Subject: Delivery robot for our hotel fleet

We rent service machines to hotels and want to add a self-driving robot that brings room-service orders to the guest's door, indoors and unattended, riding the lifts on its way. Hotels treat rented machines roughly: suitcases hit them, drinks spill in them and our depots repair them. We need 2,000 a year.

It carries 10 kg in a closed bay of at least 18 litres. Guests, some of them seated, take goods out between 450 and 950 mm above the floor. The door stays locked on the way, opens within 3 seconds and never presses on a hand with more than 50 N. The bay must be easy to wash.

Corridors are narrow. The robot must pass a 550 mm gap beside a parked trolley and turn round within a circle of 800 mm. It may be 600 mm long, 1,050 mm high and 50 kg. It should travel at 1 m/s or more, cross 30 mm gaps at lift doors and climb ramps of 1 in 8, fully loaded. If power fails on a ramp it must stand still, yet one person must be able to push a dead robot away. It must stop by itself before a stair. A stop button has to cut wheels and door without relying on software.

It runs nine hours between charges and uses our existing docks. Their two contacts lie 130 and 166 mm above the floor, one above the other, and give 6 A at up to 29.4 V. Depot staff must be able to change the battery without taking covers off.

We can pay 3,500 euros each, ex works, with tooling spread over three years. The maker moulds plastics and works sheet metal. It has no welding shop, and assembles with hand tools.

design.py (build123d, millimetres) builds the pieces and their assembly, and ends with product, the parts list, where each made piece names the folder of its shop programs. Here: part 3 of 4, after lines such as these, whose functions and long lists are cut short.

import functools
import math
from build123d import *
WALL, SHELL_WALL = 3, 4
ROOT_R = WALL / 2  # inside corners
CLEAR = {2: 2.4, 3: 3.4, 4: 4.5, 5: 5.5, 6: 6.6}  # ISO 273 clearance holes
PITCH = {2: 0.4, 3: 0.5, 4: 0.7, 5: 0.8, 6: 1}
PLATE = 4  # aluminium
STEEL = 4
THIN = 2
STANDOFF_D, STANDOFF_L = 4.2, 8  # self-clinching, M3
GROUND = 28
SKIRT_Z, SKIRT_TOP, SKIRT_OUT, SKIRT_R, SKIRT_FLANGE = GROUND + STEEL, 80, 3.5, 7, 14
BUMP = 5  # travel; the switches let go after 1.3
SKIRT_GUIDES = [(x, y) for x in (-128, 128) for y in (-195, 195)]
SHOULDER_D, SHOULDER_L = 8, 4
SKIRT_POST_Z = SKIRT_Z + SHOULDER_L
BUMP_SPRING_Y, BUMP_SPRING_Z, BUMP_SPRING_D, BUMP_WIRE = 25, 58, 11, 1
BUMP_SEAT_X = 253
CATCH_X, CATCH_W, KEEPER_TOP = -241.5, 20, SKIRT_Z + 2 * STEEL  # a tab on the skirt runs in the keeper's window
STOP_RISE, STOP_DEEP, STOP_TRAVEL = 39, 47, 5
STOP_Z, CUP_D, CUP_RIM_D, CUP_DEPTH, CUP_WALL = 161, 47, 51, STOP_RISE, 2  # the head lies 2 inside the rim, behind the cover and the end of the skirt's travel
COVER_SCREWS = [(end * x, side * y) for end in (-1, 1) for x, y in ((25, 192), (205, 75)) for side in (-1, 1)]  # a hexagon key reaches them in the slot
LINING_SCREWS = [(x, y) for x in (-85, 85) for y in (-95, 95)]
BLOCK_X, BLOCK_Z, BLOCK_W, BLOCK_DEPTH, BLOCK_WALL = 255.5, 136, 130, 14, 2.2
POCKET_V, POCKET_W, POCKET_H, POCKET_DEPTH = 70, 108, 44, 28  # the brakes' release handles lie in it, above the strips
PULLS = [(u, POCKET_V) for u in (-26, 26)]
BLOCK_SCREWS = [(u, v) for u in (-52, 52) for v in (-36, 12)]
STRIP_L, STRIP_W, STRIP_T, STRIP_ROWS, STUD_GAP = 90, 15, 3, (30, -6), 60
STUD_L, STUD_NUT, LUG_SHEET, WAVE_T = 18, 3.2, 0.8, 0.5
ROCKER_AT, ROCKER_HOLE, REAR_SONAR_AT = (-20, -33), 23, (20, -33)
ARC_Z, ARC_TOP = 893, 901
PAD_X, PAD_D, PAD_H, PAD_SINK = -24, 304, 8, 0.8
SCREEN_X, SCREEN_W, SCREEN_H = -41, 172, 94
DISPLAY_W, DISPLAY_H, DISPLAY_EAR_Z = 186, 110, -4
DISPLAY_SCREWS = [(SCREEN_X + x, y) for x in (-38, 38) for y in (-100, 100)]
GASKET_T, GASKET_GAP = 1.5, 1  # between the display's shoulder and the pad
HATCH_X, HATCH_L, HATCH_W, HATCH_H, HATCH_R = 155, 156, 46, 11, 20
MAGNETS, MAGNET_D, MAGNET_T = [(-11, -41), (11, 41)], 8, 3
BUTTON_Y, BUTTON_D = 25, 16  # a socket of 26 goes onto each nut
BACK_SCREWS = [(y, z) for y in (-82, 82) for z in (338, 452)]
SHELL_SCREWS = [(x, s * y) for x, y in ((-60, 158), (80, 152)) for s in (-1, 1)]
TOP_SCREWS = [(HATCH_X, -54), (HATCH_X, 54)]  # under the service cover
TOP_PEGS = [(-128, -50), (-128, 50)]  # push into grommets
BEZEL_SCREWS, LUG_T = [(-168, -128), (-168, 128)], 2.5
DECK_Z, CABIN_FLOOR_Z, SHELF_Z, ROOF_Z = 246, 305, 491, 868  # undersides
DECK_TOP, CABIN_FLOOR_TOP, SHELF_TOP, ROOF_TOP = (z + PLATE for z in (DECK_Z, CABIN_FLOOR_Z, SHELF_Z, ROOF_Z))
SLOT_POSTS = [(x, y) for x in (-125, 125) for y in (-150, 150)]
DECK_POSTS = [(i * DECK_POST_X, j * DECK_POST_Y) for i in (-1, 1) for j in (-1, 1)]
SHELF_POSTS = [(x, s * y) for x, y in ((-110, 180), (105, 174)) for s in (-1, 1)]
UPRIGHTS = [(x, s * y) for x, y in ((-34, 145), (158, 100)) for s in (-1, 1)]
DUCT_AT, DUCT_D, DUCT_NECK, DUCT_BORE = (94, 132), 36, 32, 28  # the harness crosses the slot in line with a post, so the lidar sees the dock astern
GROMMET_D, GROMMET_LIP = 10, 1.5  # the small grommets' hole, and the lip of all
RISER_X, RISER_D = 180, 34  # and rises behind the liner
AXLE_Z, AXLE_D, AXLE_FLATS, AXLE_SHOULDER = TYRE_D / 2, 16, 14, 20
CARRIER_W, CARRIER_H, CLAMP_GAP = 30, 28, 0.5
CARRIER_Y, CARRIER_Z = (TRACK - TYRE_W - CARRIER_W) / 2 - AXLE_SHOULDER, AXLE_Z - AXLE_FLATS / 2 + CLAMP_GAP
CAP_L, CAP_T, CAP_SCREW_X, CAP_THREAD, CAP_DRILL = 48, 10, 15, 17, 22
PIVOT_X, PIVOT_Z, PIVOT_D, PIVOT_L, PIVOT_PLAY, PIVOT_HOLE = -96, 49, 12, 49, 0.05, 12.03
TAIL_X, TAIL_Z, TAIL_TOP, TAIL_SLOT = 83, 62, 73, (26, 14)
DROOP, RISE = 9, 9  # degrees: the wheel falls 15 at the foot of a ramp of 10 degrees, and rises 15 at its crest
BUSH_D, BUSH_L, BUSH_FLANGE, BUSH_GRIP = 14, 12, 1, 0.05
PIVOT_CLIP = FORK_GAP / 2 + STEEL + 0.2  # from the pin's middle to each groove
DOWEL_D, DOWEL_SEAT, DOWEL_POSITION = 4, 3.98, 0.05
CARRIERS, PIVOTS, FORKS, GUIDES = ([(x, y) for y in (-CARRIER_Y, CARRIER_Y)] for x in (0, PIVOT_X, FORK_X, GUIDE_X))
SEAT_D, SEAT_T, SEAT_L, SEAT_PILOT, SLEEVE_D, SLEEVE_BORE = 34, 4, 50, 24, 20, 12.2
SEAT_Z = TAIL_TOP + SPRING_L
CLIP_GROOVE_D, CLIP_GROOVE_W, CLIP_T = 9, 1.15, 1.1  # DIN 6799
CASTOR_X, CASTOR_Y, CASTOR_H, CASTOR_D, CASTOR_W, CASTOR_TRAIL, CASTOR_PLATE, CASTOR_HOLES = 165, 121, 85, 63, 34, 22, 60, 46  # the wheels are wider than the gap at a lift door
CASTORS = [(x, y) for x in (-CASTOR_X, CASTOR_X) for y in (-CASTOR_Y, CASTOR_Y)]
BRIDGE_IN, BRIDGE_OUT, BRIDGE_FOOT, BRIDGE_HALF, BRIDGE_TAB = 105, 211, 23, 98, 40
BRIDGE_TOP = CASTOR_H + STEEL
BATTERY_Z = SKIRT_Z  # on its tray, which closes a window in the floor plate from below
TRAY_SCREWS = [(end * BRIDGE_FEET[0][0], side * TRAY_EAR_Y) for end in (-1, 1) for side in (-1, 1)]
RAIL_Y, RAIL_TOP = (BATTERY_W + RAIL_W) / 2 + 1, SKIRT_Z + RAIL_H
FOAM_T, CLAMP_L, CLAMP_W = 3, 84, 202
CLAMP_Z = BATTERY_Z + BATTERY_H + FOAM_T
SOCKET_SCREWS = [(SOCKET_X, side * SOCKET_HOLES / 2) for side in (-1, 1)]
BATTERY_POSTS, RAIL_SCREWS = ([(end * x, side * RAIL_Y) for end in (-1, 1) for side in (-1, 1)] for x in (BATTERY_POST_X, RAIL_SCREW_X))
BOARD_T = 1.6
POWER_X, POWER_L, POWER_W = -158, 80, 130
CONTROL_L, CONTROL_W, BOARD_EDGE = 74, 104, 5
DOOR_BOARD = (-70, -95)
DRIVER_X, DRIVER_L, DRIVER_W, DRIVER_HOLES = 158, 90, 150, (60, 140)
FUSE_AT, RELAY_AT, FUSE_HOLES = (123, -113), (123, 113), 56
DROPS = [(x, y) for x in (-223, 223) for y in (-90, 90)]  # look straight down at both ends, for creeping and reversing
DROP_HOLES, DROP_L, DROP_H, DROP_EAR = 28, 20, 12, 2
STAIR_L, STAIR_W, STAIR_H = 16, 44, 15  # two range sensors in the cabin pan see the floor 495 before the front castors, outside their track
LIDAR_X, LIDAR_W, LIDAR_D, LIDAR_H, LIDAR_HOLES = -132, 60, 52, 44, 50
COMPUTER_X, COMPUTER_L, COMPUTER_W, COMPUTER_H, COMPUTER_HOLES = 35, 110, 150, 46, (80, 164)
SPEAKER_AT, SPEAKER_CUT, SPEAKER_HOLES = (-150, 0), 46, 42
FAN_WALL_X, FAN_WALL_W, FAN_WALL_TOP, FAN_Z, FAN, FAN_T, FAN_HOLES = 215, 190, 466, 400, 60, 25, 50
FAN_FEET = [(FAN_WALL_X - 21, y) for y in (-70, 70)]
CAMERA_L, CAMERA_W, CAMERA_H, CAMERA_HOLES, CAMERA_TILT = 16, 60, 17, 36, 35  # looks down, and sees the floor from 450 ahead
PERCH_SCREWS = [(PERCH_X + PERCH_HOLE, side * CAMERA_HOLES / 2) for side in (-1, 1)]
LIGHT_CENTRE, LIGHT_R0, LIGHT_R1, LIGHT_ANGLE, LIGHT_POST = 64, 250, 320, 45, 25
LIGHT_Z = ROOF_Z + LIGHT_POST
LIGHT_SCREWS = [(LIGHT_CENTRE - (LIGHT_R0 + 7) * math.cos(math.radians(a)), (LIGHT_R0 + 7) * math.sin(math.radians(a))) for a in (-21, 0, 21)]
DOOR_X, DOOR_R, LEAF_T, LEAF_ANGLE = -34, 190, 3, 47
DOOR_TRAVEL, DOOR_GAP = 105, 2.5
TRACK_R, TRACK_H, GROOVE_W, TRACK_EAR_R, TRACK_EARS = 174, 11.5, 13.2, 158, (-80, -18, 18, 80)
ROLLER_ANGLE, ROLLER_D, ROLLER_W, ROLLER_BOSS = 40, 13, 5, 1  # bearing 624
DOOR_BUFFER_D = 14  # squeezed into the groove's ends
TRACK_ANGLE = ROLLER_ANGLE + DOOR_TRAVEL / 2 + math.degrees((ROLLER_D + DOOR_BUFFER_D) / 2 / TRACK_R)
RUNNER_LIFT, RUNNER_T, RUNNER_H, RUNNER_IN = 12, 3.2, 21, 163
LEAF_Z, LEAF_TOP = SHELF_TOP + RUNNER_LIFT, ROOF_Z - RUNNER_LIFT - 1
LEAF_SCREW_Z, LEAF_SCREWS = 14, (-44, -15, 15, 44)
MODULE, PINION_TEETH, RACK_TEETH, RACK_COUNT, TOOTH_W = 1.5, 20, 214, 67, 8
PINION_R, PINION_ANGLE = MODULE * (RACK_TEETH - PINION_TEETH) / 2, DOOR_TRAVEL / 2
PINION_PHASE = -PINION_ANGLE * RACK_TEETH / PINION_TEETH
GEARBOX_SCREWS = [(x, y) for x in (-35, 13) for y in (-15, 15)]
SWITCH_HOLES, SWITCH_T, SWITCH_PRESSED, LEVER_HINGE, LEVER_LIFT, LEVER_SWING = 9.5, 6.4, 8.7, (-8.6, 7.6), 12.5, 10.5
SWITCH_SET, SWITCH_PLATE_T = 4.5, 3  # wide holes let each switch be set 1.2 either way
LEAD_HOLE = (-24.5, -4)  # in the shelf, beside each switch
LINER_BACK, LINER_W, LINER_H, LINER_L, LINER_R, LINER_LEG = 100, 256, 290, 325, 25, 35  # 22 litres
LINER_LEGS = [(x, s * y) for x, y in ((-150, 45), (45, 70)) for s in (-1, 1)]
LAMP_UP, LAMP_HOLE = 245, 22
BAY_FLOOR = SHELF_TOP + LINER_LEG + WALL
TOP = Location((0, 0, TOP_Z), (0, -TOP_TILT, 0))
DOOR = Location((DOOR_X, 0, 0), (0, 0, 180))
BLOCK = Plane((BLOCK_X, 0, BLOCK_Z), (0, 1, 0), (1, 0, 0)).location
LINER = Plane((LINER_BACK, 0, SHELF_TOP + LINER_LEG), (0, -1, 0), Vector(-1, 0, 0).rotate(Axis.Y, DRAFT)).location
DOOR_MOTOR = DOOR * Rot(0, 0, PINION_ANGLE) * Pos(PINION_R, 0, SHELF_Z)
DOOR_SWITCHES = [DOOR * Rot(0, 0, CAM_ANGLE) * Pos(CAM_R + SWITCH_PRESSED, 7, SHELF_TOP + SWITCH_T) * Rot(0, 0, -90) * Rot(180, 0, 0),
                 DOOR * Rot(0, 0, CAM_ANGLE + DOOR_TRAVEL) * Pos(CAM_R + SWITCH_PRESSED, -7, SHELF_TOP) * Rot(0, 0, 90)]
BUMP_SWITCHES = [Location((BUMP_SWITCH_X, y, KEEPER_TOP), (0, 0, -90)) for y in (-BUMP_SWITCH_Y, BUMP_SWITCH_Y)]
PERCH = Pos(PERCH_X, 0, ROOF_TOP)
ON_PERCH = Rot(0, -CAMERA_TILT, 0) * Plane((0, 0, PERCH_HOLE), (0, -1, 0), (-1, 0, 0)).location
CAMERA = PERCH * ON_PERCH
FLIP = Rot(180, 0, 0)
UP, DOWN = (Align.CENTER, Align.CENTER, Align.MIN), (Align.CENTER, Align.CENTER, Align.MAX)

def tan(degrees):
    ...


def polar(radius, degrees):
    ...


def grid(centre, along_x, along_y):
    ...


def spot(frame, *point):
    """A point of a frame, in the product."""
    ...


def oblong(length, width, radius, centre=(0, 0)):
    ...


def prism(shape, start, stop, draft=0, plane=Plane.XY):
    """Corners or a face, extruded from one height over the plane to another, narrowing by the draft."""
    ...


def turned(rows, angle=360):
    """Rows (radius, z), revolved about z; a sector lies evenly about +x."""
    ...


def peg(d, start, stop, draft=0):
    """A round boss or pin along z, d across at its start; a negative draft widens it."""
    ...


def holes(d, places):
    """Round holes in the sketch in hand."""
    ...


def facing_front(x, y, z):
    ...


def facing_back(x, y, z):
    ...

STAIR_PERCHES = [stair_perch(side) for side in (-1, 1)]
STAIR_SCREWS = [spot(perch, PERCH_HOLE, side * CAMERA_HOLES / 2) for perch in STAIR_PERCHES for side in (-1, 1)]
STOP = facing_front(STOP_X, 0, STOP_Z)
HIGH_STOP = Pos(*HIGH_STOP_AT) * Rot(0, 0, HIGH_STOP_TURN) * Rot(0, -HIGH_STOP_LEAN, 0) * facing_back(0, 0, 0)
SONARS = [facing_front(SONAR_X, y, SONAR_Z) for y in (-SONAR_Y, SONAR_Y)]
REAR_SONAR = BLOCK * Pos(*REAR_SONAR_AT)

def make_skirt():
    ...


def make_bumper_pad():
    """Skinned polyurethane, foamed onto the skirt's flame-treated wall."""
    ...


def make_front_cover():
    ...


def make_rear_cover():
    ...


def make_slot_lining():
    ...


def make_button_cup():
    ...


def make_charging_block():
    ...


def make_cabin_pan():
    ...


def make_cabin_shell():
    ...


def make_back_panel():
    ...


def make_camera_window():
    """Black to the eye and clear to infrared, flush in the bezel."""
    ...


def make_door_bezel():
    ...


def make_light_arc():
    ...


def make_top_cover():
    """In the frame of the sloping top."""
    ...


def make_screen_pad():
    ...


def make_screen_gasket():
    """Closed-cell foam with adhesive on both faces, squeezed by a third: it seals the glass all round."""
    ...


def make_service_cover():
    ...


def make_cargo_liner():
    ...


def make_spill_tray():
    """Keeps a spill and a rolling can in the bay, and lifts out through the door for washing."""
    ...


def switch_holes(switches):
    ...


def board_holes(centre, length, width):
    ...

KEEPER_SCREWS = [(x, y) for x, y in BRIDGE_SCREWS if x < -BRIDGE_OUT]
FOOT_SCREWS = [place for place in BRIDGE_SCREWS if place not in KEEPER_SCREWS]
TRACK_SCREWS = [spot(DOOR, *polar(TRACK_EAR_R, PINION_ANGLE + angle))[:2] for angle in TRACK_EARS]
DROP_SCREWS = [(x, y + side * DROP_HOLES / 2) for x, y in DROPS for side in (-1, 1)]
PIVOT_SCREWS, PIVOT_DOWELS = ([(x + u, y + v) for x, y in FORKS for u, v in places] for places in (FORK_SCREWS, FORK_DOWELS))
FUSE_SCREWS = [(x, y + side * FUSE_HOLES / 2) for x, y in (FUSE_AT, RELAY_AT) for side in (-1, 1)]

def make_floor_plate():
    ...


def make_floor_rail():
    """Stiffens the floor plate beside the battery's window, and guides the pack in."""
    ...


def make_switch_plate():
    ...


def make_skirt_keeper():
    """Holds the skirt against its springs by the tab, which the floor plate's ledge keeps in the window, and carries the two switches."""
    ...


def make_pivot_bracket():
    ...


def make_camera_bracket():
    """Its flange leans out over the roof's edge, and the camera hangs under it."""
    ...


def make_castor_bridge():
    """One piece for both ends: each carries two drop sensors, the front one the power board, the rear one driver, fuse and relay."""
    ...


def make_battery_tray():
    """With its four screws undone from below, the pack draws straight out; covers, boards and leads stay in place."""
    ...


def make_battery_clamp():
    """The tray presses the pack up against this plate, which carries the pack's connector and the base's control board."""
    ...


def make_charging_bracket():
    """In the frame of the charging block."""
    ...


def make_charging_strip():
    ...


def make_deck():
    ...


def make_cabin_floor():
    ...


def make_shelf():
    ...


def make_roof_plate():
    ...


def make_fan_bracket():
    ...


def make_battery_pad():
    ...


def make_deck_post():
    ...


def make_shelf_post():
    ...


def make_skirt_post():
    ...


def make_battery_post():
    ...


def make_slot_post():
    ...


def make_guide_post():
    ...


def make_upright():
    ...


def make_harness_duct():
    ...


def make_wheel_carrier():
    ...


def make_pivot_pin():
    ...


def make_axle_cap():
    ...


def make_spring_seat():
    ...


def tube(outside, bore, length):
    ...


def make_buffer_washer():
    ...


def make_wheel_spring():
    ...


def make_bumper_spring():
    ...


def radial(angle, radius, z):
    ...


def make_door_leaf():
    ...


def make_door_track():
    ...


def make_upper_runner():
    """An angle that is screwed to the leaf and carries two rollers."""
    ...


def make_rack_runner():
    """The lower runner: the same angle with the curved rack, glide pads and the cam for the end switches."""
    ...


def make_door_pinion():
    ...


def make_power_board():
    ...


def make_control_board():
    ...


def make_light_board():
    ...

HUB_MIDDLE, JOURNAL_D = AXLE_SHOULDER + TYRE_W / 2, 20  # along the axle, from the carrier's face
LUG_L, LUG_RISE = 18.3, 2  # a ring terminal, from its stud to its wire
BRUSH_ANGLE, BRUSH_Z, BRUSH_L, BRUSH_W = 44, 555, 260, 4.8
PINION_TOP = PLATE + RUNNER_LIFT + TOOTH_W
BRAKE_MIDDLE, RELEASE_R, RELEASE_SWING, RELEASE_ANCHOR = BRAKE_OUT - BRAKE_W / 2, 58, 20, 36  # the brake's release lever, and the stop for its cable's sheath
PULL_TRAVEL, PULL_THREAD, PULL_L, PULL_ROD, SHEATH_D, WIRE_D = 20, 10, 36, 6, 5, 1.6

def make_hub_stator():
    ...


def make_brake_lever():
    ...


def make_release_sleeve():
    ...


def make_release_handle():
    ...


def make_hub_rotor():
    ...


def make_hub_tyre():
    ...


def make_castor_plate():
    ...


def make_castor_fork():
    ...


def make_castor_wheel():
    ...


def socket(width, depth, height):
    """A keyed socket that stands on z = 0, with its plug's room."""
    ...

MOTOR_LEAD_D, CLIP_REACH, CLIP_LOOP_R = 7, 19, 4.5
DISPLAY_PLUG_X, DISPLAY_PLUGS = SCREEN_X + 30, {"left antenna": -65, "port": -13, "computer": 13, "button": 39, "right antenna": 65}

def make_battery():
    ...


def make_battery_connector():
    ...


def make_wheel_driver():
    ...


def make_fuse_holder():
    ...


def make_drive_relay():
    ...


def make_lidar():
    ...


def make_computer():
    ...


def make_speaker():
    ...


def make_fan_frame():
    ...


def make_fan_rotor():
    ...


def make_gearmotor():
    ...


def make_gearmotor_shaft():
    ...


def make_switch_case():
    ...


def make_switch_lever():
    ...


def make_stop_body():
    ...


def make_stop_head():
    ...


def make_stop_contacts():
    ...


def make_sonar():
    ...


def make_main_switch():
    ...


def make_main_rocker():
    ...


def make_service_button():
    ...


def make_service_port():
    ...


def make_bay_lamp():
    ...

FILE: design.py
def make_display():
    with BuildPart() as display:  # in the frame of the top
        add(prism(oblong(DISPLAY_H, DISPLAY_W, 3, (SCREEN_X, 0)), -14, PAD_H - WALL - GASKET_GAP))
        add(prism(oblong(SCREEN_H, SCREEN_W, 2, (SCREEN_X, 0)), 0, PAD_H))
        with BuildSketch(Plane.XY.offset(DISPLAY_EAR_Z)):
            with Locations(*DISPLAY_SCREWS):
                RectangleRounded(12, 15, 0.4)
            holes(CLEAR[3], DISPLAY_SCREWS)
        extrude(amount=-1.5)
        with Locations(*[Pos(DISPLAY_PLUG_X, y, -14) * FLIP for y in DISPLAY_PLUGS.values()]):
            add(socket(14, 9, 3))
    return display.part


def make_depth_camera():
    with BuildPart() as camera:  # its back is z = 0
        add(prism(oblong(CAMERA_W, CAMERA_H, 3), 0, CAMERA_L))
        with Locations((0, 0, CAMERA_L)), GridLocations(18, 0, 3, 1):  # two lenses and the projector
            Hole(3, 0.6)
        with Locations(FLIP), GridLocations(CAMERA_HOLES, 0, 2, 1):
            Hole(3 / 2, 6)
    return camera.part


def make_stair_sensor():
    with BuildPart() as sensor:  # its back is z = 0
        add(prism(oblong(STAIR_W, STAIR_H, 3), 0, STAIR_L))
        with Locations((0, 0, STAIR_L)), GridLocations(12, 0, 2, 1):  # sender and receiver
            Hole(4, 0.6)
        with Locations(FLIP), GridLocations(CAMERA_HOLES, 0, 2, 1):
            Hole(3 / 2, 6)
    return sensor.part


def make_drop_sensor():
    with BuildPart() as sensor:  # looks along z
        with BuildSketch():
            SlotOverall(DROP_HOLES + 8, 8, 90)
            holes(CLEAR[3], [(0, -DROP_HOLES / 2), (0, DROP_HOLES / 2)])
        extrude(amount=DROP_EAR)
        add(prism(oblong(10, DROP_L, 1), 0, DROP_H))
        with Locations((0, 0, DROP_H)), GridLocations(0, 10, 1, 2):
            Hole(3, 0.6)
    return sensor.part


def make_ring_terminal():
    with BuildPart() as terminal:
        with BuildSketch():
            Circle(8.5 / 2)
            Rectangle(8, 3.4, align=(Align.MIN, Align.CENTER))
            holes(4.3, [(0, 0)])
        extrude(amount=LUG_SHEET)
        add(facing_back(0, 0, LUG_RISE) * turned([(1.2, 7), (2, 7), (2.45, 7.8), (2.45, LUG_L), (1.6, LUG_L), (1.6, 12), (1.2, 12)]))
    return terminal.part


def make_antenna():
    with BuildPart() as antenna:
        Box(50, 14, 0.8, align=DOWN)
    return antenna.part


def make_brush_strip():
    tips, back = DOOR_R + 0.03, DOOR_R + DOOR_GAP
    with BuildPart() as strip:
        add(turned([(tips, BRUSH_Z), (back, BRUSH_Z), (back, BRUSH_Z + BRUSH_L), (tips, BRUSH_Z + BRUSH_L)], math.degrees(BRUSH_W / back)))
    return strip.part


def make_door_buffer():
    with BuildPart() as buffer:
        Cylinder(DOOR_BUFFER_D / 2, 8, align=UP)
        fillet(buffer.edges().filter_by(GeomType.CIRCLE), ROOT_R)
    return buffer.part


def grommet(hole):
    r = hole / 2
    with BuildPart() as bush:
        add(turned([(r - 2, -2, 1), (r - 0.2, -2), (r + 0.8, 0), (r, 0), (r, PLATE), (r + 2, PLATE), (r + 2, PLATE + GROMMET_LIP, 1), (r - 2, PLATE + GROMMET_LIP, 1)]))
    return bush.part


def make_cable_clip():
    with BuildPart() as clip:
        add(prism(oblong(12, CLIP_REACH + 7, 0, (0, (CLIP_REACH - 7) / 2)), 0, 1))
        Hole(CLEAR[6] / 2)
        with BuildSketch(Plane.YZ), Locations((CLIP_REACH, CLIP_LOOP_R)):
            Circle(CLIP_LOOP_R + 0.2)
            Circle(MOTOR_LEAD_D / 2, mode=Mode.SUBTRACT)
        extrude(amount=6, both=True)
    return clip.part


def make_guide_bush():
    bore, seat = (PIVOT_D + PIVOT_PLAY) / 2, (BUSH_D + BUSH_GRIP) / 2
    with BuildPart() as bush:
        add(turned([(bore, BUSH_FLANGE - BUSH_L), (BUSH_D / 2 - 0.45, BUSH_FLANGE - BUSH_L), (seat, 1.8 - BUSH_L), (seat, 0), (10, 0), (10, BUSH_FLANGE), (bore, BUSH_FLANGE)]))
    return bush.part


def make_roller_outer():
    r = ROLLER_D / 2
    with BuildPart() as ring:
        add(turned([(3.5, 0.3), (5.3, 0.3), (5.3, 0), (r, 0), (r, ROLLER_W), (5.3, ROLLER_W), (5.3, ROLLER_W - 0.3), (3.5, ROLLER_W - 0.3)]))
    return ring.part


# ---------------------------------------------------------------- fasteners

def hexagon(flats):
    return [polar(flats / math.sqrt(3), 60 * k) for k in range(6)]


def screw(d, length, head, key):
    """A shank down from z = 0 under a head of rows (radius, z), with a hexagon socket, or a cross recess if key is 0."""
    top = head[-1][1]
    with BuildPart() as part:
        add(turned([(0, -length), (0.4 * d, -length), (d / 2, 0.1 * d - length), (d / 2, 0), *head, (0, top)]))
        for recess in [hexagon(key)] if key else [oblong(0.9 * d, 0.2 * d, 0), oblong(0.2 * d, 0.9 * d, 0)]:
            add(prism(recess, top - 0.35 * d, top), mode=Mode.SUBTRACT)
    return part.part


@functools.cache
def button_screw(d, length):
    head, high, key = {3: (5.7, 1.65, 2), 4: (7.6, 2.2, 2.5), 5: (9.5, 2.75, 3), 6: (10.5, 3.3, 4)}[d]
    return screw(d, length, [(head / 2, 0), (head / 2, 0.15 * high), (0.33 * head, high, 0.22 * head)], key)


@functools.cache
def cap_screw(d, length):
    head, key = {4: (7, 3), 6: (10, 5)}[d]
    return screw(d, length, [(head / 2, 0), (head / 2, d, 0.5)], key)


@functools.cache
def pan_screw(d, length):
    head = {2: 4, 2.9: 5.5, 3: 5.6}[d]
    return screw(d, length, [(head / 2, 0), (head / 2, 0.8 * d, 0.4 * d)], 0)


def make_shoulder_screw():
    return screw(6, 11, [(SHOULDER_D / 2, 0), (SHOULDER_D / 2, SHOULDER_L), (8, SHOULDER_L), (8, SHOULDER_L + 3, 0.5)], 4)


@functools.cache
def nut(d, flats, high, collar=0):
    with BuildPart() as part:
        add(prism(hexagon(flats), 0, high))
        if collar:
            add(peg(0.94 * flats, high, high + collar, 15))
        Hole(d / 2)
    return part.part


def e_clip(groove, outside, thickness):
    with BuildPart() as clip:
        with BuildSketch():
            Circle(outside / 2)
            Circle(groove / 2, mode=Mode.SUBTRACT)
            Polygon((0, -0.35 * groove), (outside, -0.8 * groove), (outside, 0.8 * groove), (0, 0.35 * groove), align=None, mode=Mode.SUBTRACT)
        extrude(amount=thickness)
    return clip.part


def make_dowel():
    with BuildPart() as dowel:
        Cylinder(DOWEL_D / 2, 2 * STEEL, align=UP)
        chamfer(dowel.edges().filter_by(GeomType.CIRCLE), 0.4)
    return dowel.part


def rod(d, length):
    with BuildPart() as part:
        Cylinder(d / 2, length, align=UP)
    return part.part


# ---------------------------------------------------------------- the robot

def at(places, z):
    return [Pos(p[0], p[1], z) for p in places]


def under(places, z):
    return [place * FLIP for place in at(places, z)]


def placed(piece, places):
    return [place * piece for place in places]


def copies(name, first, last=None):
    """Names of the copies first to last, or 1 to first."""
    return [f"{name}-{k}" for k in (range(first, last + 1) if last else range(1, first + 1))]


def thread(male, d, pitch, start, stop, x=0, y=0):
    return {"male": male, "d": d, "pitch": pitch, "from": [x, y, start], "to": [x, y, stop]}


def cable(d, finish, *corners, start="chassis"):
    """A cable that runs straight from corner to corner, and rounds each at up to five diameters' radius."""
    points = [Vector(corner) for corner in corners]
    runs = [b - a for a, b in zip(points, points[1:])]
    turns = [0, *(tan(a.get_angle(b) / 2) for a, b in zip(runs, runs[1:])), 0]
    room = [0.96 * run.length / (before + beyond) for run, before, beyond in zip(runs, turns, turns[1:])]
    through = [(points[0], runs[0])]
    for k in range(1, len(runs)):
        leg = turns[k] * min(5 * d, *room[k - 1:k + 1])
        through += [(points[k] + run.normalized() * side * leg, run) for side, run in ((-1, runs[k - 1]), (1, runs[k]))]
    through.append((points[-1], runs[-1]))
    return {"d": d, "finish": finish, "through": [[start if k < 5 else "chassis", list(point), list(run.normalized())] for k, (point, run) in enumerate(through)]}


if __name__ == "__main__":
    HERE = Location()
    SIDES = [Rot(0, 0, 180), HERE]  # left and right; also front and rear

    HUBS = [side * Plane((0, CARRIER_Y + CARRIER_W / 2, AXLE_Z), (1, 0, 0), (0, 1, 0)).location for side in SIDES]
    CAP_Z = AXLE_Z - AXLE_FLATS / 2 - CAP_T
    PIN_ENDS = [Plane((x, y, PIVOT_Z), (0, 0, -1), (0, end, 0)).location for x, y in PIVOTS for end in (-1, 1)]
    BOARDS = [((POWER_X, 0), POWER_L, POWER_W, CASTOR_H), ((0, 0), CONTROL_L, CONTROL_W, CLAMP_Z), (DOOR_BOARD, CONTROL_L, CONTROL_W, CABIN_FLOOR_Z)]
    STANDOFFS = [place for centre, length, width, z in BOARDS for place in at(board_holes(centre, length, width), z)]
    CASTOR_BOLTS = [place for castor in CASTORS for place in grid(castor, CASTOR_HOLES, CASTOR_HOLES)]
    CLAMP_TOP = CLAMP_Z + PLATE
    STUDS = [BLOCK * Pos(u, v) for v in STRIP_ROWS for u in (-STUD_GAP / 2, STUD_GAP / 2)]
    LUGS = [place * Pos(0, 0, -BLOCK_WALL - STUD_NUT) * Rot(0, 180, 0) for place in STUDS[1::2]]  # between two nuts: no contact pressure runs through plastic
    BRACKET = BLOCK * Pos(0, 0, BRIDGE_OUT - BLOCK_X)
    BUTTONS = [stop * Pos(0, 0, -CUP_DEPTH) for stop in (STOP, HIGH_STOP)]
    BUTTON = BUTTONS[0]
    FAN_AT = facing_front(FAN_WALL_X - PLATE, 0, FAN_Z)
    RUNNERS = [DOOR * Pos(0, 0, LEAF_Z), DOOR * Pos(0, 0, LEAF_TOP) * FLIP]
    ROLLERS = [runner * Pos(*polar(TRACK_R, angle), -ROLLER_BOSS - ROLLER_W) for runner in RUNNERS for angle in (-ROLLER_ANGLE, ROLLER_ANGLE)]
    LEAF_BOLTS = [runner * radial(angle, DOOR_R, LEAF_SCREW_Z) for runner in RUNNERS for angle in LEAF_SCREWS]
    SWITCHES = BUMP_SWITCHES + DOOR_SWITCHES
    LEVER_PRESSED = [9.2] * 3 + [0]  # the skirt at rest and the shut door hold their switches down
    LEVERS = [place * Pos(*LEVER_HINGE, SWITCH_T / 2) * Rot(0, 0, LEVER_LIFT - pressed) for place, pressed in zip(SWITCHES, LEVER_PRESSED)]
    SERVICE = [TOP * Pos(HATCH_X, y) for y in (-BUTTON_Y, BUTTON_Y, 0)]
    ANTENNAS = [TOP * Pos(80, y, -WALL) for y in (-45, 45)]
    BRAKE_LEVERS = [hub * Pos(0, 0, BRAKE_MIDDLE) * Rot(0, 0, RELEASE_SWING / 2) for hub in HUBS]
    HANDLES = [BLOCK * place for place in at(PULLS, -POCKET_DEPTH)]
    PERCHES = [PERCH, *(perch * Pos(0, 0, CABIN_FLOOR_TOP) for perch in STAIR_PERCHES)]
    STAIR_SENSORS = [perch * ON_PERCH for perch in PERCHES[1:]]

    assembly = Compound(children=[
        Pos(0, 0, GROUND) * make_floor_plate(),  # Floor plate-1
        *placed(make_castor_bridge(), SIDES),  # Castor bridge
        *placed(button_screw(5, 16), under(FOOT_SCREWS, GROUND)),  # Bridge screw
        Pos(0, 0, SKIRT_Z + STEEL) * make_skirt_keeper(),  # Skirt keeper-1
        *placed(button_screw(5, 20), under(KEEPER_SCREWS, GROUND)),  # Keeper screw
        *placed(nut(5, 8, 4.7, 1.5), at(FOOT_SCREWS, SKIRT_Z + STEEL) + at(KEEPER_SCREWS, KEEPER_TOP)),  # Bridge nut
        *placed(make_castor_plate(), at(CASTORS, CASTOR_H)),  # Castor plate
        *placed(make_castor_fork(), at(CASTORS, CASTOR_H)),  # Castor fork
        *placed(make_castor_wheel(), at(CASTORS, CASTOR_H)),  # Castor wheel
        *placed(button_screw(5, 14), at(CASTOR_BOLTS, BRIDGE_TOP)),  # Castor screw
        *placed(nut(5, 8, 4.7, 1.5), under(CASTOR_BOLTS, CASTOR_H - 2.5)),  # Castor nut
        *placed(make_deck_post(), at(DECK_POSTS, BRIDGE_TOP)),  # Deck post
        *placed(button_screw(6, 16), under(DECK_POSTS, CASTOR_H) + under(GUIDES, GROUND) + at(SKIRT_GUIDES, BRIDGE_TOP)),  # Post screw
        *placed(make_skirt_post(), at(SKIRT_GUIDES, SKIRT_POST_Z)),  # Skirt post
        HERE * make_skirt(),  # Skirt-1
        HERE * make_bumper_pad(),  # Bumper pad-1
        *placed(make_shoulder_screw(), under(SKIRT_GUIDES, SKIRT_POST_Z)),  # Skirt screw
        *placed(make_bumper_spring(), [facing_front(-BRIDGE_OUT, y, BUMP_SPRING_Z) for y in (-BUMP_SPRING_Y, BUMP_SPRING_Y)]),  # Bumper spring
        *placed(cap_screw(4, 8), [facing(x, y, BUMP_SPRING_Z) for facing, x in ((facing_front, -BRIDGE_OUT), (facing_back, BRIDGE_OUT + STEEL)) for y in (-BUMP_SPRING_Y, BUMP_SPRING_Y)]),  # Leg screw
        *placed(make_switch_case(), SWITCHES),  # Limit switch
        *placed(make_switch_lever(), LEVERS),  # Switch lever
        *placed(pan_screw(2, 10), at(switch_holes(BUMP_SWITCHES), KEEPER_TOP + SWITCH_T)),  # Bumper screw
        *placed(pan_screw(2, 14), at(switch_holes(DOOR_SWITCHES), SHELF_TOP + SWITCH_T)),  # Switch screw
        *placed(make_switch_plate(), [Plane((*spot(place, 0, 0)[:2], SHELF_Z - SWITCH_PLATE_T), Plane(place).x_dir).location for place in DOOR_SWITCHES]),  # Switch plate
        *placed(make_drop_sensor(), under(DROPS, CASTOR_H)),  # Drop sensor
        *placed(pan_screw(3, 6), under(DROP_SCREWS, CASTOR_H - DROP_EAR)),  # Sensor screw
        *placed(make_pivot_bracket(), at(FORKS, 0)),  # Pivot bracket
        *placed(make_dowel(), at(PIVOT_DOWELS, GROUND)),  # Pivot dowel
        *placed(button_screw(4, 8), under(PIVOT_SCREWS, GROUND)),  # Pivot screw
        *placed(make_pivot_pin(), PIN_ENDS[::2]),  # Pivot pin
        *placed(make_hub_stator(), HUBS),  # Hub motor stator
        *placed(make_hub_rotor(), HUBS),  # Hub motor rotor
        *placed(make_hub_tyre(), HUBS),  # Tyre
        *placed(make_brake_lever(), BRAKE_LEVERS),  # Brake lever
        *placed(make_wheel_carrier(), at(CARRIERS, 0)),  # Wheel carrier
        *placed(make_axle_cap(), at(CARRIERS, CAP_Z)),  # Axle cap
        *placed(cap_screw(6, 25), under([(x, y) for _, y in CARRIERS for x in (-CAP_SCREW_X, CAP_SCREW_X)], CAP_Z)),  # Cap screw
        *placed(make_guide_bush(), [place * Pos(0, 0, CARRIER_W / 2) for place in PIN_ENDS]),  # Guide bush
        *placed(make_guide_post(), at(GUIDES, SKIRT_Z)),  # Guide post
        *placed(make_buffer_washer(), at(GUIDES, SKIRT_Z) + under(GUIDES, SEAT_Z - SEAT_L)),  # Buffer washer
        *placed(make_wheel_spring(), at(GUIDES, TAIL_TOP)),  # Wheel spring
        *placed(make_spring_seat(), at(GUIDES, SEAT_Z)),  # Spring seat
        *placed(e_clip(CLIP_GROOVE_D, 18.5, CLIP_T), at(GUIDES, SEAT_Z + SEAT_T) + [place * Pos(0, 0, PIVOT_CLIP) for place in PIN_ENDS]),  # E-clip
        *placed(make_floor_rail(), at([(0, -RAIL_Y), (0, RAIL_Y)], SKIRT_Z)),  # Floor rail
        *placed(button_screw(6, 25), under(BATTERY_POSTS, GROUND)),  # Rail screw
        HERE * make_battery_tray(),  # Battery tray-1
        *placed(button_screw(5, 8), under(TRAY_SCREWS, BATTERY_Z - THIN)),  # Tray screw
        Pos(0, 0, BATTERY_Z) * make_battery(),  # Battery-1
        *placed(make_battery_post(), at(BATTERY_POSTS, RAIL_TOP)),  # Battery post
        Pos(0, 0, CLAMP_Z - FOAM_T - 1) * make_battery_pad(),  # Battery pad-1
        Pos(0, 0, CLAMP_Z) * make_battery_clamp(),  # Battery clamp-1
        Pos(0, 0, CLAMP_TOP) * make_battery_connector(),  # Battery connector-1
        *placed(button_screw(4, 8), at(SOCKET_SCREWS, CLAMP_TOP + 3)),  # Connector screw
        *placed(make_cable_clip(), [place * side for place, side in zip(at(BATTERY_POSTS[2:], CLAMP_TOP), SIDES)]),  # Cable clip
        *placed(button_screw(6, 16), under(RAIL_SCREWS, GROUND) + at(BATTERY_POSTS[:2], CLAMP_TOP) + at(BATTERY_POSTS[2:], CLAMP_TOP + 1)),  # Battery screw
        *placed(tube(STANDOFF_D, 3, STANDOFF_L), STANDOFFS),  # Board standoff
        Pos(POWER_X, 0, CASTOR_H + STANDOFF_L) * make_power_board(),  # Power board-1
        *placed(make_control_board(), [Pos(*centre, z + STANDOFF_L) for centre, _, _, z in BOARDS[1:]]),  # Control board
        *placed(pan_screw(3, 6), [place * Pos(0, 0, STANDOFF_L + BOARD_T) for place in STANDOFFS]),  # Board screw
        Pos(DRIVER_X, 0, BRIDGE_TOP) * make_wheel_driver(),  # Wheel driver-1
        Pos(*FUSE_AT, BRIDGE_TOP) * make_fuse_holder(),  # Main fuse-1
        Pos(*RELAY_AT, BRIDGE_TOP) * make_drive_relay(),  # Drive relay-1
        *placed(button_screw(4, 8), at(grid((DRIVER_X, 0), *DRIVER_HOLES) + FUSE_SCREWS, BRIDGE_TOP + 3)),  # Driver screw
        BRACKET * make_charging_bracket(),  # Charging bracket-1
        BLOCK * make_charging_block(),  # Charging block-1
        *placed(make_charging_strip(), [BLOCK * Pos(0, v) for v in STRIP_ROWS]),  # Charging strip
        *placed(rod(4, STUD_L), [place * Pos(0, 0, STRIP_T) * FLIP for place in STUDS]),  # Strip stud
        *placed(nut(4, 7, STUD_NUT), [place * Pos(0, 0, -STUD_NUT) for place in LUGS]),  # Terminal nut
        *placed(make_ring_terminal(), LUGS),  # Ring terminal
        *placed(tube(9, 4.3, WAVE_T), [place * Pos(0, 0, LUG_SHEET) for place in LUGS]),  # Terminal washer
        *placed(nut(4, 7, STUD_NUT, 1.8), [place * Pos(0, 0, -BLOCK_WALL) * FLIP for place in STUDS[::2]] + [place * Pos(0, 0, LUG_SHEET + WAVE_T) for place in LUGS]),  # Strip nut
        BLOCK * Pos(*ROCKER_AT) * make_main_switch(),  # Main switch-1
        BLOCK * Pos(*ROCKER_AT) * make_main_rocker(),  # Main rocker-1
        *placed(make_release_sleeve(), HANDLES),  # Release sleeve
        *placed(make_release_handle(), HANDLES),  # Release handle
        *placed(nut(PULL_THREAD, 14, 3), [place * Pos(0, 0, -BLOCK_WALL) * FLIP for place in HANDLES]),  # Release nut
        *placed(button_screw(4, 8), [BRACKET * Pos(u, v, STEEL + WALL) for u, v in BLOCK_SCREWS]),  # Block screw
        Pos(0, 0, DECK_Z) * make_deck(),  # Deck-1
        *placed(button_screw(6, 16), at(DECK_POSTS + GUIDES, DECK_TOP)),  # Deck screw
        Pos(LIDAR_X, 0, DECK_TOP) * make_lidar(),  # Lidar-1
        *placed(button_screw(3, 8), under(grid((LIDAR_X, 0), LIDAR_HOLES, LIDAR_HOLES), DECK_Z)),  # Lidar screw
        *placed(make_slot_post(), at(SLOT_POSTS, DECK_TOP)),  # Slot post
        *placed(button_screw(6, 16), under(SLOT_POSTS, DECK_Z) + at(SLOT_POSTS, CABIN_FLOOR_TOP)),  # Slot screw
        Pos(*DUCT_AT, DECK_TOP) * make_harness_duct(),  # Harness duct-1
        HERE * make_slot_lining(),  # Slot lining-1
        HERE * make_front_cover(),  # Front cover-1
        HERE * make_rear_cover(),  # Rear cover-1
        *placed(button_screw(4, 8), at(LINING_SCREWS + COVER_SCREWS, DECK_TOP + WALL)),  # Cover screw
        *placed(make_button_cup(), [STOP, HIGH_STOP]),  # Button cup
        *placed(make_stop_body(), BUTTONS),  # Stop button body
        *placed(make_stop_head(), BUTTONS),  # Stop button head
        *placed(tube(29, 22, 6), [place * Pos(0, 0, -CUP_WALL - 6) for place in BUTTONS]),  # Stop button nut
        *placed(make_stop_contacts(), BUTTONS),  # Stop button contacts
        *placed(make_sonar(), [*SONARS, REAR_SONAR]),  # Sonar
        HERE * make_cabin_pan(),  # Cabin pan-1
        Pos(0, 0, CABIN_FLOOR_Z) * make_cabin_floor(),  # Cabin floor-1
        *placed(make_shelf_post(), at(SHELF_POSTS, CABIN_FLOOR_TOP)),  # Shelf post
        *placed(button_screw(6, 16), under(SHELF_POSTS, CABIN_FLOOR_Z) + at(SHELF_POSTS, SHELF_TOP)),  # Shelf screw
        Pos(COMPUTER_X, 0, CABIN_FLOOR_TOP) * make_computer(),  # Computer-1
        *placed(button_screw(4, 6), at(grid((COMPUTER_X, 0), *COMPUTER_HOLES), CABIN_FLOOR_TOP + 2)),  # Computer screw
        *placed(button_screw(4, 8), at(FAN_FEET, CABIN_FLOOR_TOP + PLATE)),  # Floor screw
        Pos(*SPEAKER_AT, CABIN_FLOOR_TOP) * make_speaker(),  # Speaker-1
        *placed(pan_screw(3, 6), at(grid(SPEAKER_AT, SPEAKER_HOLES, SPEAKER_HOLES), CABIN_FLOOR_TOP + 2)),  # Speaker screw
        HERE * make_fan_bracket(),  # Fan bracket-1
        FAN_AT * make_fan_frame(),  # Fan frame-1
        FAN_AT * make_fan_rotor(),  # Fan rotor-1
        *placed(button_screw(4, 30), [FAN_AT * place for place in at(grid((0, 0), FAN_HOLES, FAN_HOLES), FAN_T)]),  # Fan screw
        Pos(0, 0, SHELF_Z) * make_shelf(),  # Shelf-1
        *placed(make_upright(), at(UPRIGHTS, SHELF_TOP)),  # Upright
        *placed(button_screw(6, 16), under(UPRIGHTS, SHELF_Z) + at(UPRIGHTS, ROOF_TOP)),  # Upright screw
        DOOR_MOTOR * make_gearmotor(),  # Door gearmotor-1
        DOOR_MOTOR * Rot(0, 0, PINION_PHASE) * make_gearmotor_shaft(),  # Gearmotor shaft-1
        *placed(button_screw(4, 10), [DOOR_MOTOR * place for place in at(GEARBOX_SCREWS, PLATE)]),  # Motor screw
        DOOR_MOTOR * Pos(0, 0, PLATE + RUNNER_LIFT) * Rot(0, 0, PINION_PHASE) * make_door_pinion(),  # Door pinion-1
        DOOR_MOTOR * Pos(0, 0, PINION_TOP) * e_clip(5, 11, 0.7),  # Pinion clip-1
        *placed(make_door_track(), [DOOR * Rot(0, 0, PINION_ANGLE) * place for place in (Pos(0, 0, SHELF_TOP), Pos(0, 0, ROOF_Z) * FLIP)]),  # Door track
        *placed(button_screw(4, 8), at(TRACK_SCREWS, SHELF_TOP + WALL) + under(TRACK_SCREWS, ROOF_Z - WALL)),  # Track screw
        *placed(make_door_buffer(), [DOOR * Pos(*polar(TRACK_R, PINION_ANGLE + end * TRACK_ANGLE), SHELF_TOP + WALL) for end in (-1, 1)]),  # Door buffer
        RUNNERS[0] * make_door_leaf(),  # Door leaf-1
        RUNNERS[0] * make_rack_runner(),  # Rack runner-1
        RUNNERS[1] * make_upper_runner(),  # Upper runner-1
        *placed(button_screw(3, 12), LEAF_BOLTS),  # Leaf screw
        *placed(nut(3, 5.5, 2.4, 1.6), [place * Pos(0, 0, -LEAF_T - RUNNER_T - 0.02) * FLIP for place in LEAF_BOLTS]),  # Leaf nut
        *placed(tube(6.9, 4, ROLLER_W), ROLLERS),  # Roller inner ring
        *placed(make_roller_outer(), ROLLERS),  # Roller outer ring
        *placed(button_screw(4, 16), [place * FLIP for place in ROLLERS]),  # Roller screw
        *placed(nut(4, 7, 3.2, 1.8), [place * Pos(0, 0, ROLLER_W + ROLLER_BOSS + RUNNER_T) for place in ROLLERS]),  # Roller nut
        *placed(nut(5, 8, LINER_LEG), at(LINER_LEGS, SHELF_TOP)),  # Liner standoff
        LINER * make_cargo_liner(),  # Cargo liner-1
        *placed(button_screw(5, 14), under(LINER_LEGS, SHELF_Z) + at(LINER_LEGS, BAY_FLOOR)),  # Liner screw
        Pos(0, 0, BAY_FLOOR) * make_spill_tray(),  # Spill tray-1
        LINER * Pos(0, LAMP_UP, WALL) * make_bay_lamp(),  # Bay lamp-1
        Pos(0, 0, ROOF_Z) * make_roof_plate(),  # Roof plate-1
        *placed(grommet(RISER_D), [Pos(RISER_X, 0, z) for z in (SHELF_Z, ROOF_Z)]),  # Grommet
        *placed(grommet(GROMMET_D), at([spot(place, *LEAD_HOLE) for place in DOOR_SWITCHES], SHELF_Z)),  # Lead grommet
        *placed(grommet(GROMMET_D), at(TOP_PEGS, ROOF_Z)),  # Peg grommet
        HERE * make_cabin_shell(),  # Cabin shell-1
        HERE * make_door_bezel(),  # Door bezel-1
        *placed(make_brush_strip(), [DOOR * Rot(0, 0, angle) for angle in (-BRUSH_ANGLE, BRUSH_ANGLE)]),  # Brush strip
        *placed(button_screw(4, 8), at(SHELL_SCREWS + TOP_SCREWS, ROOF_TOP + WALL)),  # Roof screw
        *placed(button_screw(3, 6), at(BEZEL_SCREWS, ROOF_TOP + LUG_T)),  # Bezel screw
        HERE * make_back_panel(),  # Back panel-1
        *placed(button_screw(4, 8), [facing_back(FAN_WALL_X + WALL, y, z) for y, z in BACK_SCREWS]),  # Panel screw
        HERE * make_camera_window(),  # Camera window-1
        *placed(make_camera_bracket(), PERCHES),  # Camera bracket
        *placed(make_stair_sensor(), STAIR_SENSORS),  # Stair sensor
        *placed(pan_screw(3, 6), [place * Pos(side * CAMERA_HOLES / 2, 0, -THIN) * FLIP for place in STAIR_SENSORS for side in (-1, 1)] + at(STAIR_SCREWS, CABIN_FLOOR_TOP + THIN)),  # Sensor screw
        CAMERA * make_depth_camera(),  # Depth camera-1
        *placed(pan_screw(3, 6), [CAMERA * Pos(side * CAMERA_HOLES / 2, 0, -THIN) * FLIP for side in (-1, 1)] + at(PERCH_SCREWS, ROOF_TOP + THIN)),  # Camera screw
        *placed(tube(STANDOFF_D, 3, LIGHT_POST), at(LIGHT_SCREWS, ROOF_Z)),  # Light standoff
        Pos(0, 0, LIGHT_Z) * make_light_board(),  # Light board-1
        HERE * make_light_arc(),  # Light arc-1
        *placed(pan_screw(3, 12), at(LIGHT_SCREWS, ARC_TOP)),  # Light screw
        TOP * make_top_cover(),  # Top cover-1
        *placed(make_antenna(), ANTENNAS),  # Antenna
        *placed(make_service_button(), SERVICE[:2]),  # Service button
        SERVICE[2] * make_service_port(),  # Service port-1
        *placed(nut(BUTTON_D, 19, 3), [place * Pos(0, 0, -WALL) * FLIP for place in SERVICE]),  # Service nut
        *placed(rod(MAGNET_D, MAGNET_T), [TOP * Pos(HATCH_X + x, y, z) for z in (-MAGNET_T, 0) for x, y in MAGNETS]),  # Magnet
        TOP * Pos(HATCH_X, 0) * make_service_cover(),  # Service cover-1
        TOP * make_screen_pad(),  # Screen pad-1
        TOP * Pos(SCREEN_X, 0, PAD_H - WALL - GASKET_T) * make_screen_gasket(),  # Screen gasket-1
        TOP * make_display(),  # Touchscreen-1
        *placed(pan_screw(2.9, 9.5), [TOP * place for place in under(DISPLAY_SCREWS, DISPLAY_EAR_Z - 1.5)]),  # Screen screw
    ])

    def made(names, material, finish):
        return {name: {"folder": name.lower().replace(" ", "_"), "material": material, "finish": finish} for name in names.split(", ")}

    def standard(names, size, **more):
        return {name: {"bought": size, **more} for name in names.split(", ")}

    def unit(name, sold_as, material, finish, grams, **more):
        return {name: {"bought": sold_as, "material": material, "finish": finish, "grams": grams, **more}}

    WHITE, BLACK = "#efece2 plastic", "#121216 plastic"
    HUB_MOTOR = "brushless hub servo motor 6.5 inch, 24 V 250 W, 6.5 N m, 1024 line encoder and Hall sensors, axle 16 with flats, with spring-applied brake 6 N m, 24 V 8 W, and its hand release lever for a cable"
    CASTOR = "swivel castor, top plate 60 x 60, 63 x 34 polyurethane, 50 kg"
    GEARMOTOR = "worm gear motor 24 V 0.7 A, 100 rpm, 0.65 N m, self-locking, 58 x 40, shaft 8 x 27, with Hall encoder"
    STOP_BUTTON = "stop switch to IEC 60947-5-1 for a 22.3 hole, red mushroom 40 x 39 high, push-push (it latches, and a second press lets it out), two NC contacts 10 A"
    PULL_CABLE = "pull cable with a T-handle that locks by a quarter turn, travel 20, panel sleeve M10 x 1, sheath 5"
    MICROSWITCH = "limit microswitch 19.8 x 10.2 x 6.4 with a flat lever of 16, 3 A 30 V"
    ROCKER = "snap-in rocker switch, bezel 26, for a panel of 0.8 to 2.5, 10 A 30 V DC"
    SMALL_GROMMET = "push-in cable bush for a hole of 10 in a plate of 4"
    AXIAL_FAN = "axial fan 60 x 60 x 25, 12 V 2 W, 38 m3/h"
    pieces = {
        **made("Front cover, Rear cover, Button cup, Cabin pan, Cabin shell, Back panel", "ABS", WHITE),
        **made("Slot lining", "ABS", "dark grey plastic"),
        **made("Door bezel, Top cover, Service cover", "PC-ABS", BLACK),
        **made("Charging block", "PC-ABS V0", BLACK),
        **made("Skirt", "PP", "#222124 plastic"),
        **made("Cargo liner", "ABS", "light grey plastic"),
        **made("Spill tray", "PP", "dark grey plastic"),
        **made("Screen pad, Camera window", "PC", "#1c1c22 plastic"),
        **made("Door leaf", "PC", "#24222c plastic"),  # smoked, and faintly clear
        **made("Light arc", "PC", "#7466ff plastic"),  # opal; this is its colour when lit
        **made("Door track, Door pinion, Spring seat", "acetal (POM)", "white plastic"),
        **made("Harness duct", "acetal (POM)", "black plastic"),
        **made("Rack runner, Upper runner", "PA6", "black plastic"),
        **made("Floor plate, Castor bridge, Battery tray, Charging bracket, Pivot bracket", "mild steel S235", "dark grey paint"),
        **made("Axle cap, Floor rail, Switch plate, Skirt keeper, Camera bracket", "mild steel S235", "zinc steel"),
        **made("Deck, Cabin floor, Shelf, Roof plate, Battery clamp", "aluminium 6061-T6", "aluminium"),
        **made("Fan bracket", "aluminium 5052-H32", "aluminium"),
        **made("Deck post, Shelf post, Slot post, Skirt post, Battery post, Wheel carrier", "aluminium 6061-T6", "aluminium"),
        **made("Upright", "aluminium 6063-T6", "aluminium"),
        **made("Guide post, Pivot pin", "stainless steel 303", "stainless steel"),
        **made("Wheel spring, Bumper spring", "spring steel", "blackened steel"),
        **made("Buffer washer", "rubber NBR", "black rubber"),
        **made("Battery pad, Screen gasket", "foam", "black foam"),
        **made("Bumper pad", "foam", "#222124 plastic"),
        **made("Charging strip", "brass C260", "nickel"),
        **made("Power board, Control board, Light board", "FR4", "green plastic"),
        **unit("Hub motor stator", HUB_MOTOR, "steel", "steel", 2050),
        **unit("Hub motor rotor", HUB_MOTOR, "aluminium", "black paint", 1200),
        **unit("Tyre", HUB_MOTOR, "rubber", "black rubber", 320),
        **unit("Brake lever", HUB_MOTOR, "steel", "zinc steel", 28),
        **unit("Release sleeve", PULL_CABLE, "zinc steel", "zinc steel", 19, threads=[thread(True, PULL_THREAD, 1, 0, -PULL_L)]),
        **unit("Release handle", PULL_CABLE, "steel", "black plastic", 14),
        **unit("Release nut", "panel nut M10 x 1, 14 across flats", "zinc steel", "zinc steel", 2.2, threads=[thread(False, PULL_THREAD, 1, 0, 3)]),
        **unit("Castor plate", CASTOR, "zinc steel", "zinc steel", 100),
        **unit("Castor fork", CASTOR, "zinc steel", "zinc steel", 125),
        **unit("Castor wheel", CASTOR, "polyurethane on nylon", "grey plastic", 85),
        **unit("Door gearmotor", GEARMOTOR, "zinc alloy", "zinc alloy", 400, threads=[thread(False, 4, PITCH[4], 0, -7, x, y) for x, y in GEARBOX_SCREWS]),
        **unit("Gearmotor shaft", GEARMOTOR, "steel", "steel", 25),
        **unit("Battery", "lithium-ion battery pack 25.2 V 25 Ah (seven cells in series), 40 A, 70 A for 10 s, with protection board, thermistor, CAN gauge, a fused charge port behind a blocking diode, sunk contacts and a handle", "plastic", "blue plastic", 4200),
        **unit("Battery connector", "floating blind-mate connector, two poles of 75 A, two of 10 A and four for signals", "pbt", "black plastic", 45),
        **unit("Wheel driver", "two-channel hub servo driver 24 V, 2 x 15 A (30 A peak), CAN", "aluminium", "black paint", 430),
        **unit("Main fuse", "two-way blade fuse holder with fuses 40 A and 7.5 A, 32 V", "pa6", "red plastic", 40),
        **unit("Drive relay", "power relay 70 A, coil 24 V with diode", "pbt", "black plastic", 45),
        **unit("Lidar", "2D lidar sensor 360 degrees, 25 m, 5 V 2 W, USB", "pc", "black plastic", 130, threads=[thread(False, 3, PITCH[3], 0, 4, x, y) for x, y in grid((0, 0), LIDAR_HOLES, LIDAR_HOLES)]),
        **unit("Computer", "navigation computer 12 V 15 W, with CAN, USB, inertial sensor and audio amplifier", "aluminium", "dark grey paint", 800),
        **unit("Touchscreen", "touch display 7.8 inch with Android computer, Wi-Fi and 4G, 12 V 6 W", "glass", "#8fdcf5 plastic", 420),  # its colour when lit
        **unit("Depth camera", "depth camera module 60 x 17, 5 V 2 W, USB", "aluminium", "black plastic", 45, threads=[thread(False, 3, PITCH[3], 0, 6, side * CAMERA_HOLES / 2) for side in (-1, 1)]),
        **unit("Drop sensor", "infrared distance sensor 20 to 150 mm, 3 to 5 V, open-collector output", "abs", "black plastic", 3.5),
        **unit("Stair sensor", "time-of-flight range sensor 0.1 to 8 m, beam 2 degrees, 250 Hz, 5 V 0.35 W, switching output 3.3 V", "abs", "black plastic", 9,
               threads=[thread(False, 3, PITCH[3], 0, 6, side * CAMERA_HOLES / 2) for side in (-1, 1)]),
        **unit("Sonar", "snap-in ultrasonic sensor 18 mm, 5 V", "plastic", "black plastic", 12),
        **unit("Speaker", "voice loudspeaker, square frame 52, holes at 42, 4 ohm 3 W", "zinc steel", "zinc steel", 106),
        **unit("Fan frame", AXIAL_FAN, "pbt", "black plastic", 38),
        **unit("Fan rotor", AXIAL_FAN, "pbt", "dark grey plastic", 26),
        **unit("Bay lamp", "snap-in LED lamp 12 V 0.5 W, hole 22", "pc", "white plastic", 10),
        **unit("Antenna", "self-adhesive antenna 50 x 14 for Wi-Fi and 4G", "polyimide", "black plastic", 1),
        **unit("Limit switch", MICROSWITCH, "pbt", "black plastic", 1.6),
        **unit("Switch lever", MICROSWITCH, "stainless steel 301", "stainless steel", 0.15),
        **unit("Stop button body", STOP_BUTTON, "pa6", "black plastic", 14, threads=[thread(True, 22, 1.5, -13, -0.5)]),
        **unit("Stop button head", STOP_BUTTON, "pa6", "#b0241c plastic", 14),
        **unit("Stop button nut", STOP_BUTTON, "pa6", "grey plastic", 4, threads=[thread(False, 22, 1.5, 0, 6)]),
        **unit("Stop button contacts", STOP_BUTTON, "pa6", "grey plastic", 28),
        **unit("Main switch", ROCKER, "pa6", "black plastic", 6),

        **unit("Main rocker", ROCKER, "pc", "black plastic", 2.5),
        **unit("Service button", "panel piezo button 16 mm, closed while pressed, 1 A 36 V, flush", "stainless steel 304", "stainless steel", 16, threads=[thread(True, BUTTON_D, 1, 0, -15)]),
        **unit("Service port", "panel USB-C socket 16 mm", "nickel brass", "nickel", 14, threads=[thread(True, BUTTON_D, 1, 0, -15)]),
        **unit("Service nut", "panel nut M16 x 1, 19 across flats", "nickel brass", "nickel", 2.6, threads=[thread(False, BUTTON_D, 1, 0, 3)]),
        **unit("Guide bush", "flanged plain bush 12 x 14 x 12, flange 20, steel back with a dry sliding layer, ISO 3547", "steel", "steel", 4.9),
        **unit("Brush strip", "self-adhesive pile strip 4.8 x 3, 260 long", "felt", "black felt", 1),
        **unit("Grommet", "push-in cable bush for a hole of 34 in a plate of 4", "rubber", "black rubber", 3),
        **unit("Lead grommet", SMALL_GROMMET, "rubber", "black rubber", 0.6),
        **unit("Peg grommet", SMALL_GROMMET, "rubber", "black rubber", 0.6),
        **unit("Ring terminal", "crimp ring terminal M4, blue, 1.5-2.5 mm2", "copper, tinned", "nickel", 0.9),
        **unit("Cable clip", "P-clip for a cable of 7, 12 wide, hole 6.6", "pa6", "black plastic", 0.7),
        **unit("Door buffer", "rubber plug buffer 14 x 8", "rubber", "black rubber", 1.4),
        **unit("Skirt screw", "shoulder screw 8 x 4, M6, low head 16", "steel", "blackened steel", 8.5, threads=[thread(True, 6, PITCH[6], 0, -11)]),
        **unit("Liner standoff", "hexagon standoff M5 x 35, female-female, 8 across flats, brass", "brass", "brass", 12, threads=[thread(False, 5, PITCH[5], 0, LINER_LEG)]),
        **standard("Roller inner ring, Roller outer ring", "BEARING 624"),
        # Machine screws without a lock nut have a nylon locking patch, which the standard's name leaves out
        **standard("Post screw, Battery screw, Deck screw, Slot screw, Shelf screw, Upright screw", "ISO7380 M6x16"),
        **standard("Keeper screw", "ISO7380 M5x20"),
        **standard("Rail screw", "ISO7380 M6x25"),
        **standard("Tray screw", "ISO7380 M5x8"),
        **standard("Bridge screw", "ISO7380 M5x16"),
        **standard("Castor screw, Liner screw", "ISO7380 M5x14"),
        **standard("Driver screw, Block screw, Cover screw, Floor screw, Track screw, Roof screw, Panel screw, Pivot screw, Connector screw", "ISO7380 M4x8"),
        **standard("Computer screw", "ISO7380 M4x6"),
        **standard("Bezel screw", "ISO7380 M3x6"),
        **standard("Motor screw", "ISO7380 M4x10"),
        **standard("Roller screw", "ISO7380 M4x16"),
        **standard("Fan screw", "ISO7380 M4x30"),
        **standard("Leaf screw", "ISO7380 M3x12"),
        **standard("Cap screw", "ISO4762 M6x25"),
        **standard("Leg screw", "ISO4762 M4x8"),
        **standard("Switch screw", "ISO7045 M2x14"),
        **standard("Bumper screw", "ISO7045 M2x10"),
        **standard("Board screw, Speaker screw, Camera screw, Sensor screw", "ISO7045 M3x6"),
        **standard("Lidar screw", "ISO7380 M3x8"),
        **standard("Light screw", "ISO7045 M3x12"),
        **standard("Screen screw", "TAPPING 2.9x9.5"),
        **standard("Bridge nut, Castor nut", "ISO7040 M5"),
        **standard("Strip nut, Roller nut", "ISO10511 M4"),
        **standard("Leaf nut", "ISO10511 M3"),
        **standard("Strip stud", "STUD M4x18"),
        **standard("Terminal nut", "ISO4032 M4"),
        **standard("Terminal washer", "DIN137 M4"),
        **standard("Pivot dowel", "ISO2338 4x8"),
        **standard("Board standoff", "STANDOFF M3x8"),
        **standard("Light standoff", "STANDOFF M3x25"),
        **standard("E-clip", "DIN6799 9"),
        **standard("Pinion clip", "DIN6799 5"),
        **standard("Magnet", "MAGNET 8x3"),
    }

    X, Z = [1, 0, 0], [0, 0, 1]
    FRONT, BEHIND, BELOW = [-1, 0, 0], X, [0, 0, -1]
    bodies = {
        "chassis": ["Floor plate-1"],
        "bumper": ["Skirt-1", "Bumper pad-1"],
        "door": ["Door leaf-1", "Rack runner-1", "Upper runner-1", *copies("Leaf screw", 8), *copies("Leaf nut", 8), *copies("Roller inner ring", 4), *copies("Roller screw", 4), *copies("Roller nut", 4)],
        "door pinion": ["Gearmotor shaft-1", "Door pinion-1", "Pinion clip-1"],
        "service cover": ["Service cover-1", *copies("Magnet", 3, 4)],
        "fan": ["Fan rotor-1"],
        "stop button": ["Stop button head-1"],
        "high stop button": ["Stop button head-2"],
        "main switch": ["Main rocker-1"],
    }

    def joint(name, kind, on, place, axis, **more):
        return {"name": name, "type": kind, "on": on, "moves": name, "at": list(place), "axis": list(axis), **more}

    def way(frame, sign=1):
        return list(Plane(frame).z_dir * sign)

    joints = [
        joint("door", "hinge", "chassis", (DOOR_X, 0, LEAF_Z), Z, range=[0, DOOR_TRAVEL]),
        joint("door pinion", "hinge", "chassis", DOOR_MOTOR.position, Z),
        joint("bumper", "slide", "chassis", (0, 0, SKIRT_Z), X, range=[0, BUMP]),
        joint("fan", "hinge", "chassis", FAN_AT.position, X),
        joint("stop button", "slide", "chassis", spot(BUTTON, 0, 0, STOP_RISE), X, range=[0, STOP_TRAVEL]),
        joint("high stop button", "slide", "chassis", spot(BUTTONS[1], 0, 0, STOP_RISE), way(HIGH_STOP, -1), range=[0, STOP_TRAVEL]),
        joint("main switch", "hinge", "chassis", spot(BLOCK, *ROCKER_AT), [0, -1, 0], range=[0, 20]),
        joint("service cover", "slide", "chassis", spot(TOP, HATCH_X, 0), way(TOP), range=[0, 30], loose=True),  # two pairs of magnets keep it on
    ]
    stops = [{"joint": "door", "at": 0, "between": ["Roller outer ring-1", "Door buffer-1"]}, {"joint": "door", "at": DOOR_TRAVEL, "between": ["Roller outer ring-2", "Door buffer-2"]},
             {"joint": "bumper", "at": 0, "between": ["Skirt-1", "Skirt keeper-1"]}, {"joint": "bumper", "at": BUMP, "between": ["Skirt-1", "Castor bridge-1"]}]
    springs = [{"copy": f"Bumper spring-{k}", "from": ["chassis", [-BRIDGE_OUT, y, BUMP_SPRING_Z]], "to": ["bumper", [-BUMP_SEAT_X, y, BUMP_SPRING_Z]]} for k, y in ((1, -BUMP_SPRING_Y), (2, BUMP_SPRING_Y))]
    drives = [{"joint": "door", "by": ["Door gearmotor-1", "Gearmotor shaft-1"], "rated": 6.2, "peak": 7, "speed": 45,  # peak is the current limit: 37 N at the edge
               "brake": True}]  # it has no brake: the worm locks it
    couples = [{"follows": "door pinion", "drive": "door", "ratio": RACK_TEETH / PINION_TEETH, "between": ["Door pinion-1", "Rack runner-1"]}]
    for k, side in ((1, "left"), (2, "right")):
        pair, arm = (2 * k - 1, 2 * k), f"{side} suspension"
        bodies[arm] = [f"Wheel carrier-{k}", f"Axle cap-{k}", f"Hub motor stator-{k}", *copies("Cap screw", *pair), *copies("Guide bush", *pair)]
        bodies[f"{side} wheel"] = [f"Hub motor rotor-{k}", f"Tyre-{k}"]
        joints += [joint(arm, "hinge", "chassis", (*PIVOTS[k - 1], PIVOT_Z), [0, -1, 0], range=[-DROOP, RISE]),
                   joint(f"{side} wheel", "hinge", arm, spot(HUBS[k - 1], 0, 0, HUB_MIDDLE), [0, -1, 0])]
        stops += [{"joint": arm, "at": end, "between": [f"Wheel carrier-{k}", f"Buffer washer-{buffer}"]} for end, buffer in ((-DROOP, k), (RISE, k + 2))]
        springs.append({"copy": f"Wheel spring-{k}", "from": ["chassis", [*GUIDES[k - 1], SEAT_Z]], "to": [arm, [*GUIDES[k - 1], TAIL_TOP]]})
        drives.append({"joint": f"{side} wheel", "by": [f"Hub motor stator-{k}", f"Hub motor rotor-{k}"], "rated": 6.5, "peak": 13, "speed": 840,
                       "brake": True})  # 6 N m; a ramp of 10 degrees asks 4 with the payload
        handle, lever = f"{side} release handle", f"{side} brake lever"
        bodies |= {handle: [f"Release handle-{k}"], lever: [f"Brake lever-{k}"]}
        joints += [joint(handle, "slide", "chassis", HANDLES[k - 1].position, X, range=[0, PULL_TRAVEL], holds_by=[f"Release handle-{k}", f"Release sleeve-{k}"]),
                   joint(lever, "hinge", arm, BRAKE_LEVERS[k - 1].position, way(HUBS[k - 1], -1), range=[0, RELEASE_SWING])]
        couples.append({"follows": lever, "drive": handle, "ratio": RELEASE_SWING / PULL_TRAVEL, "cable": True})
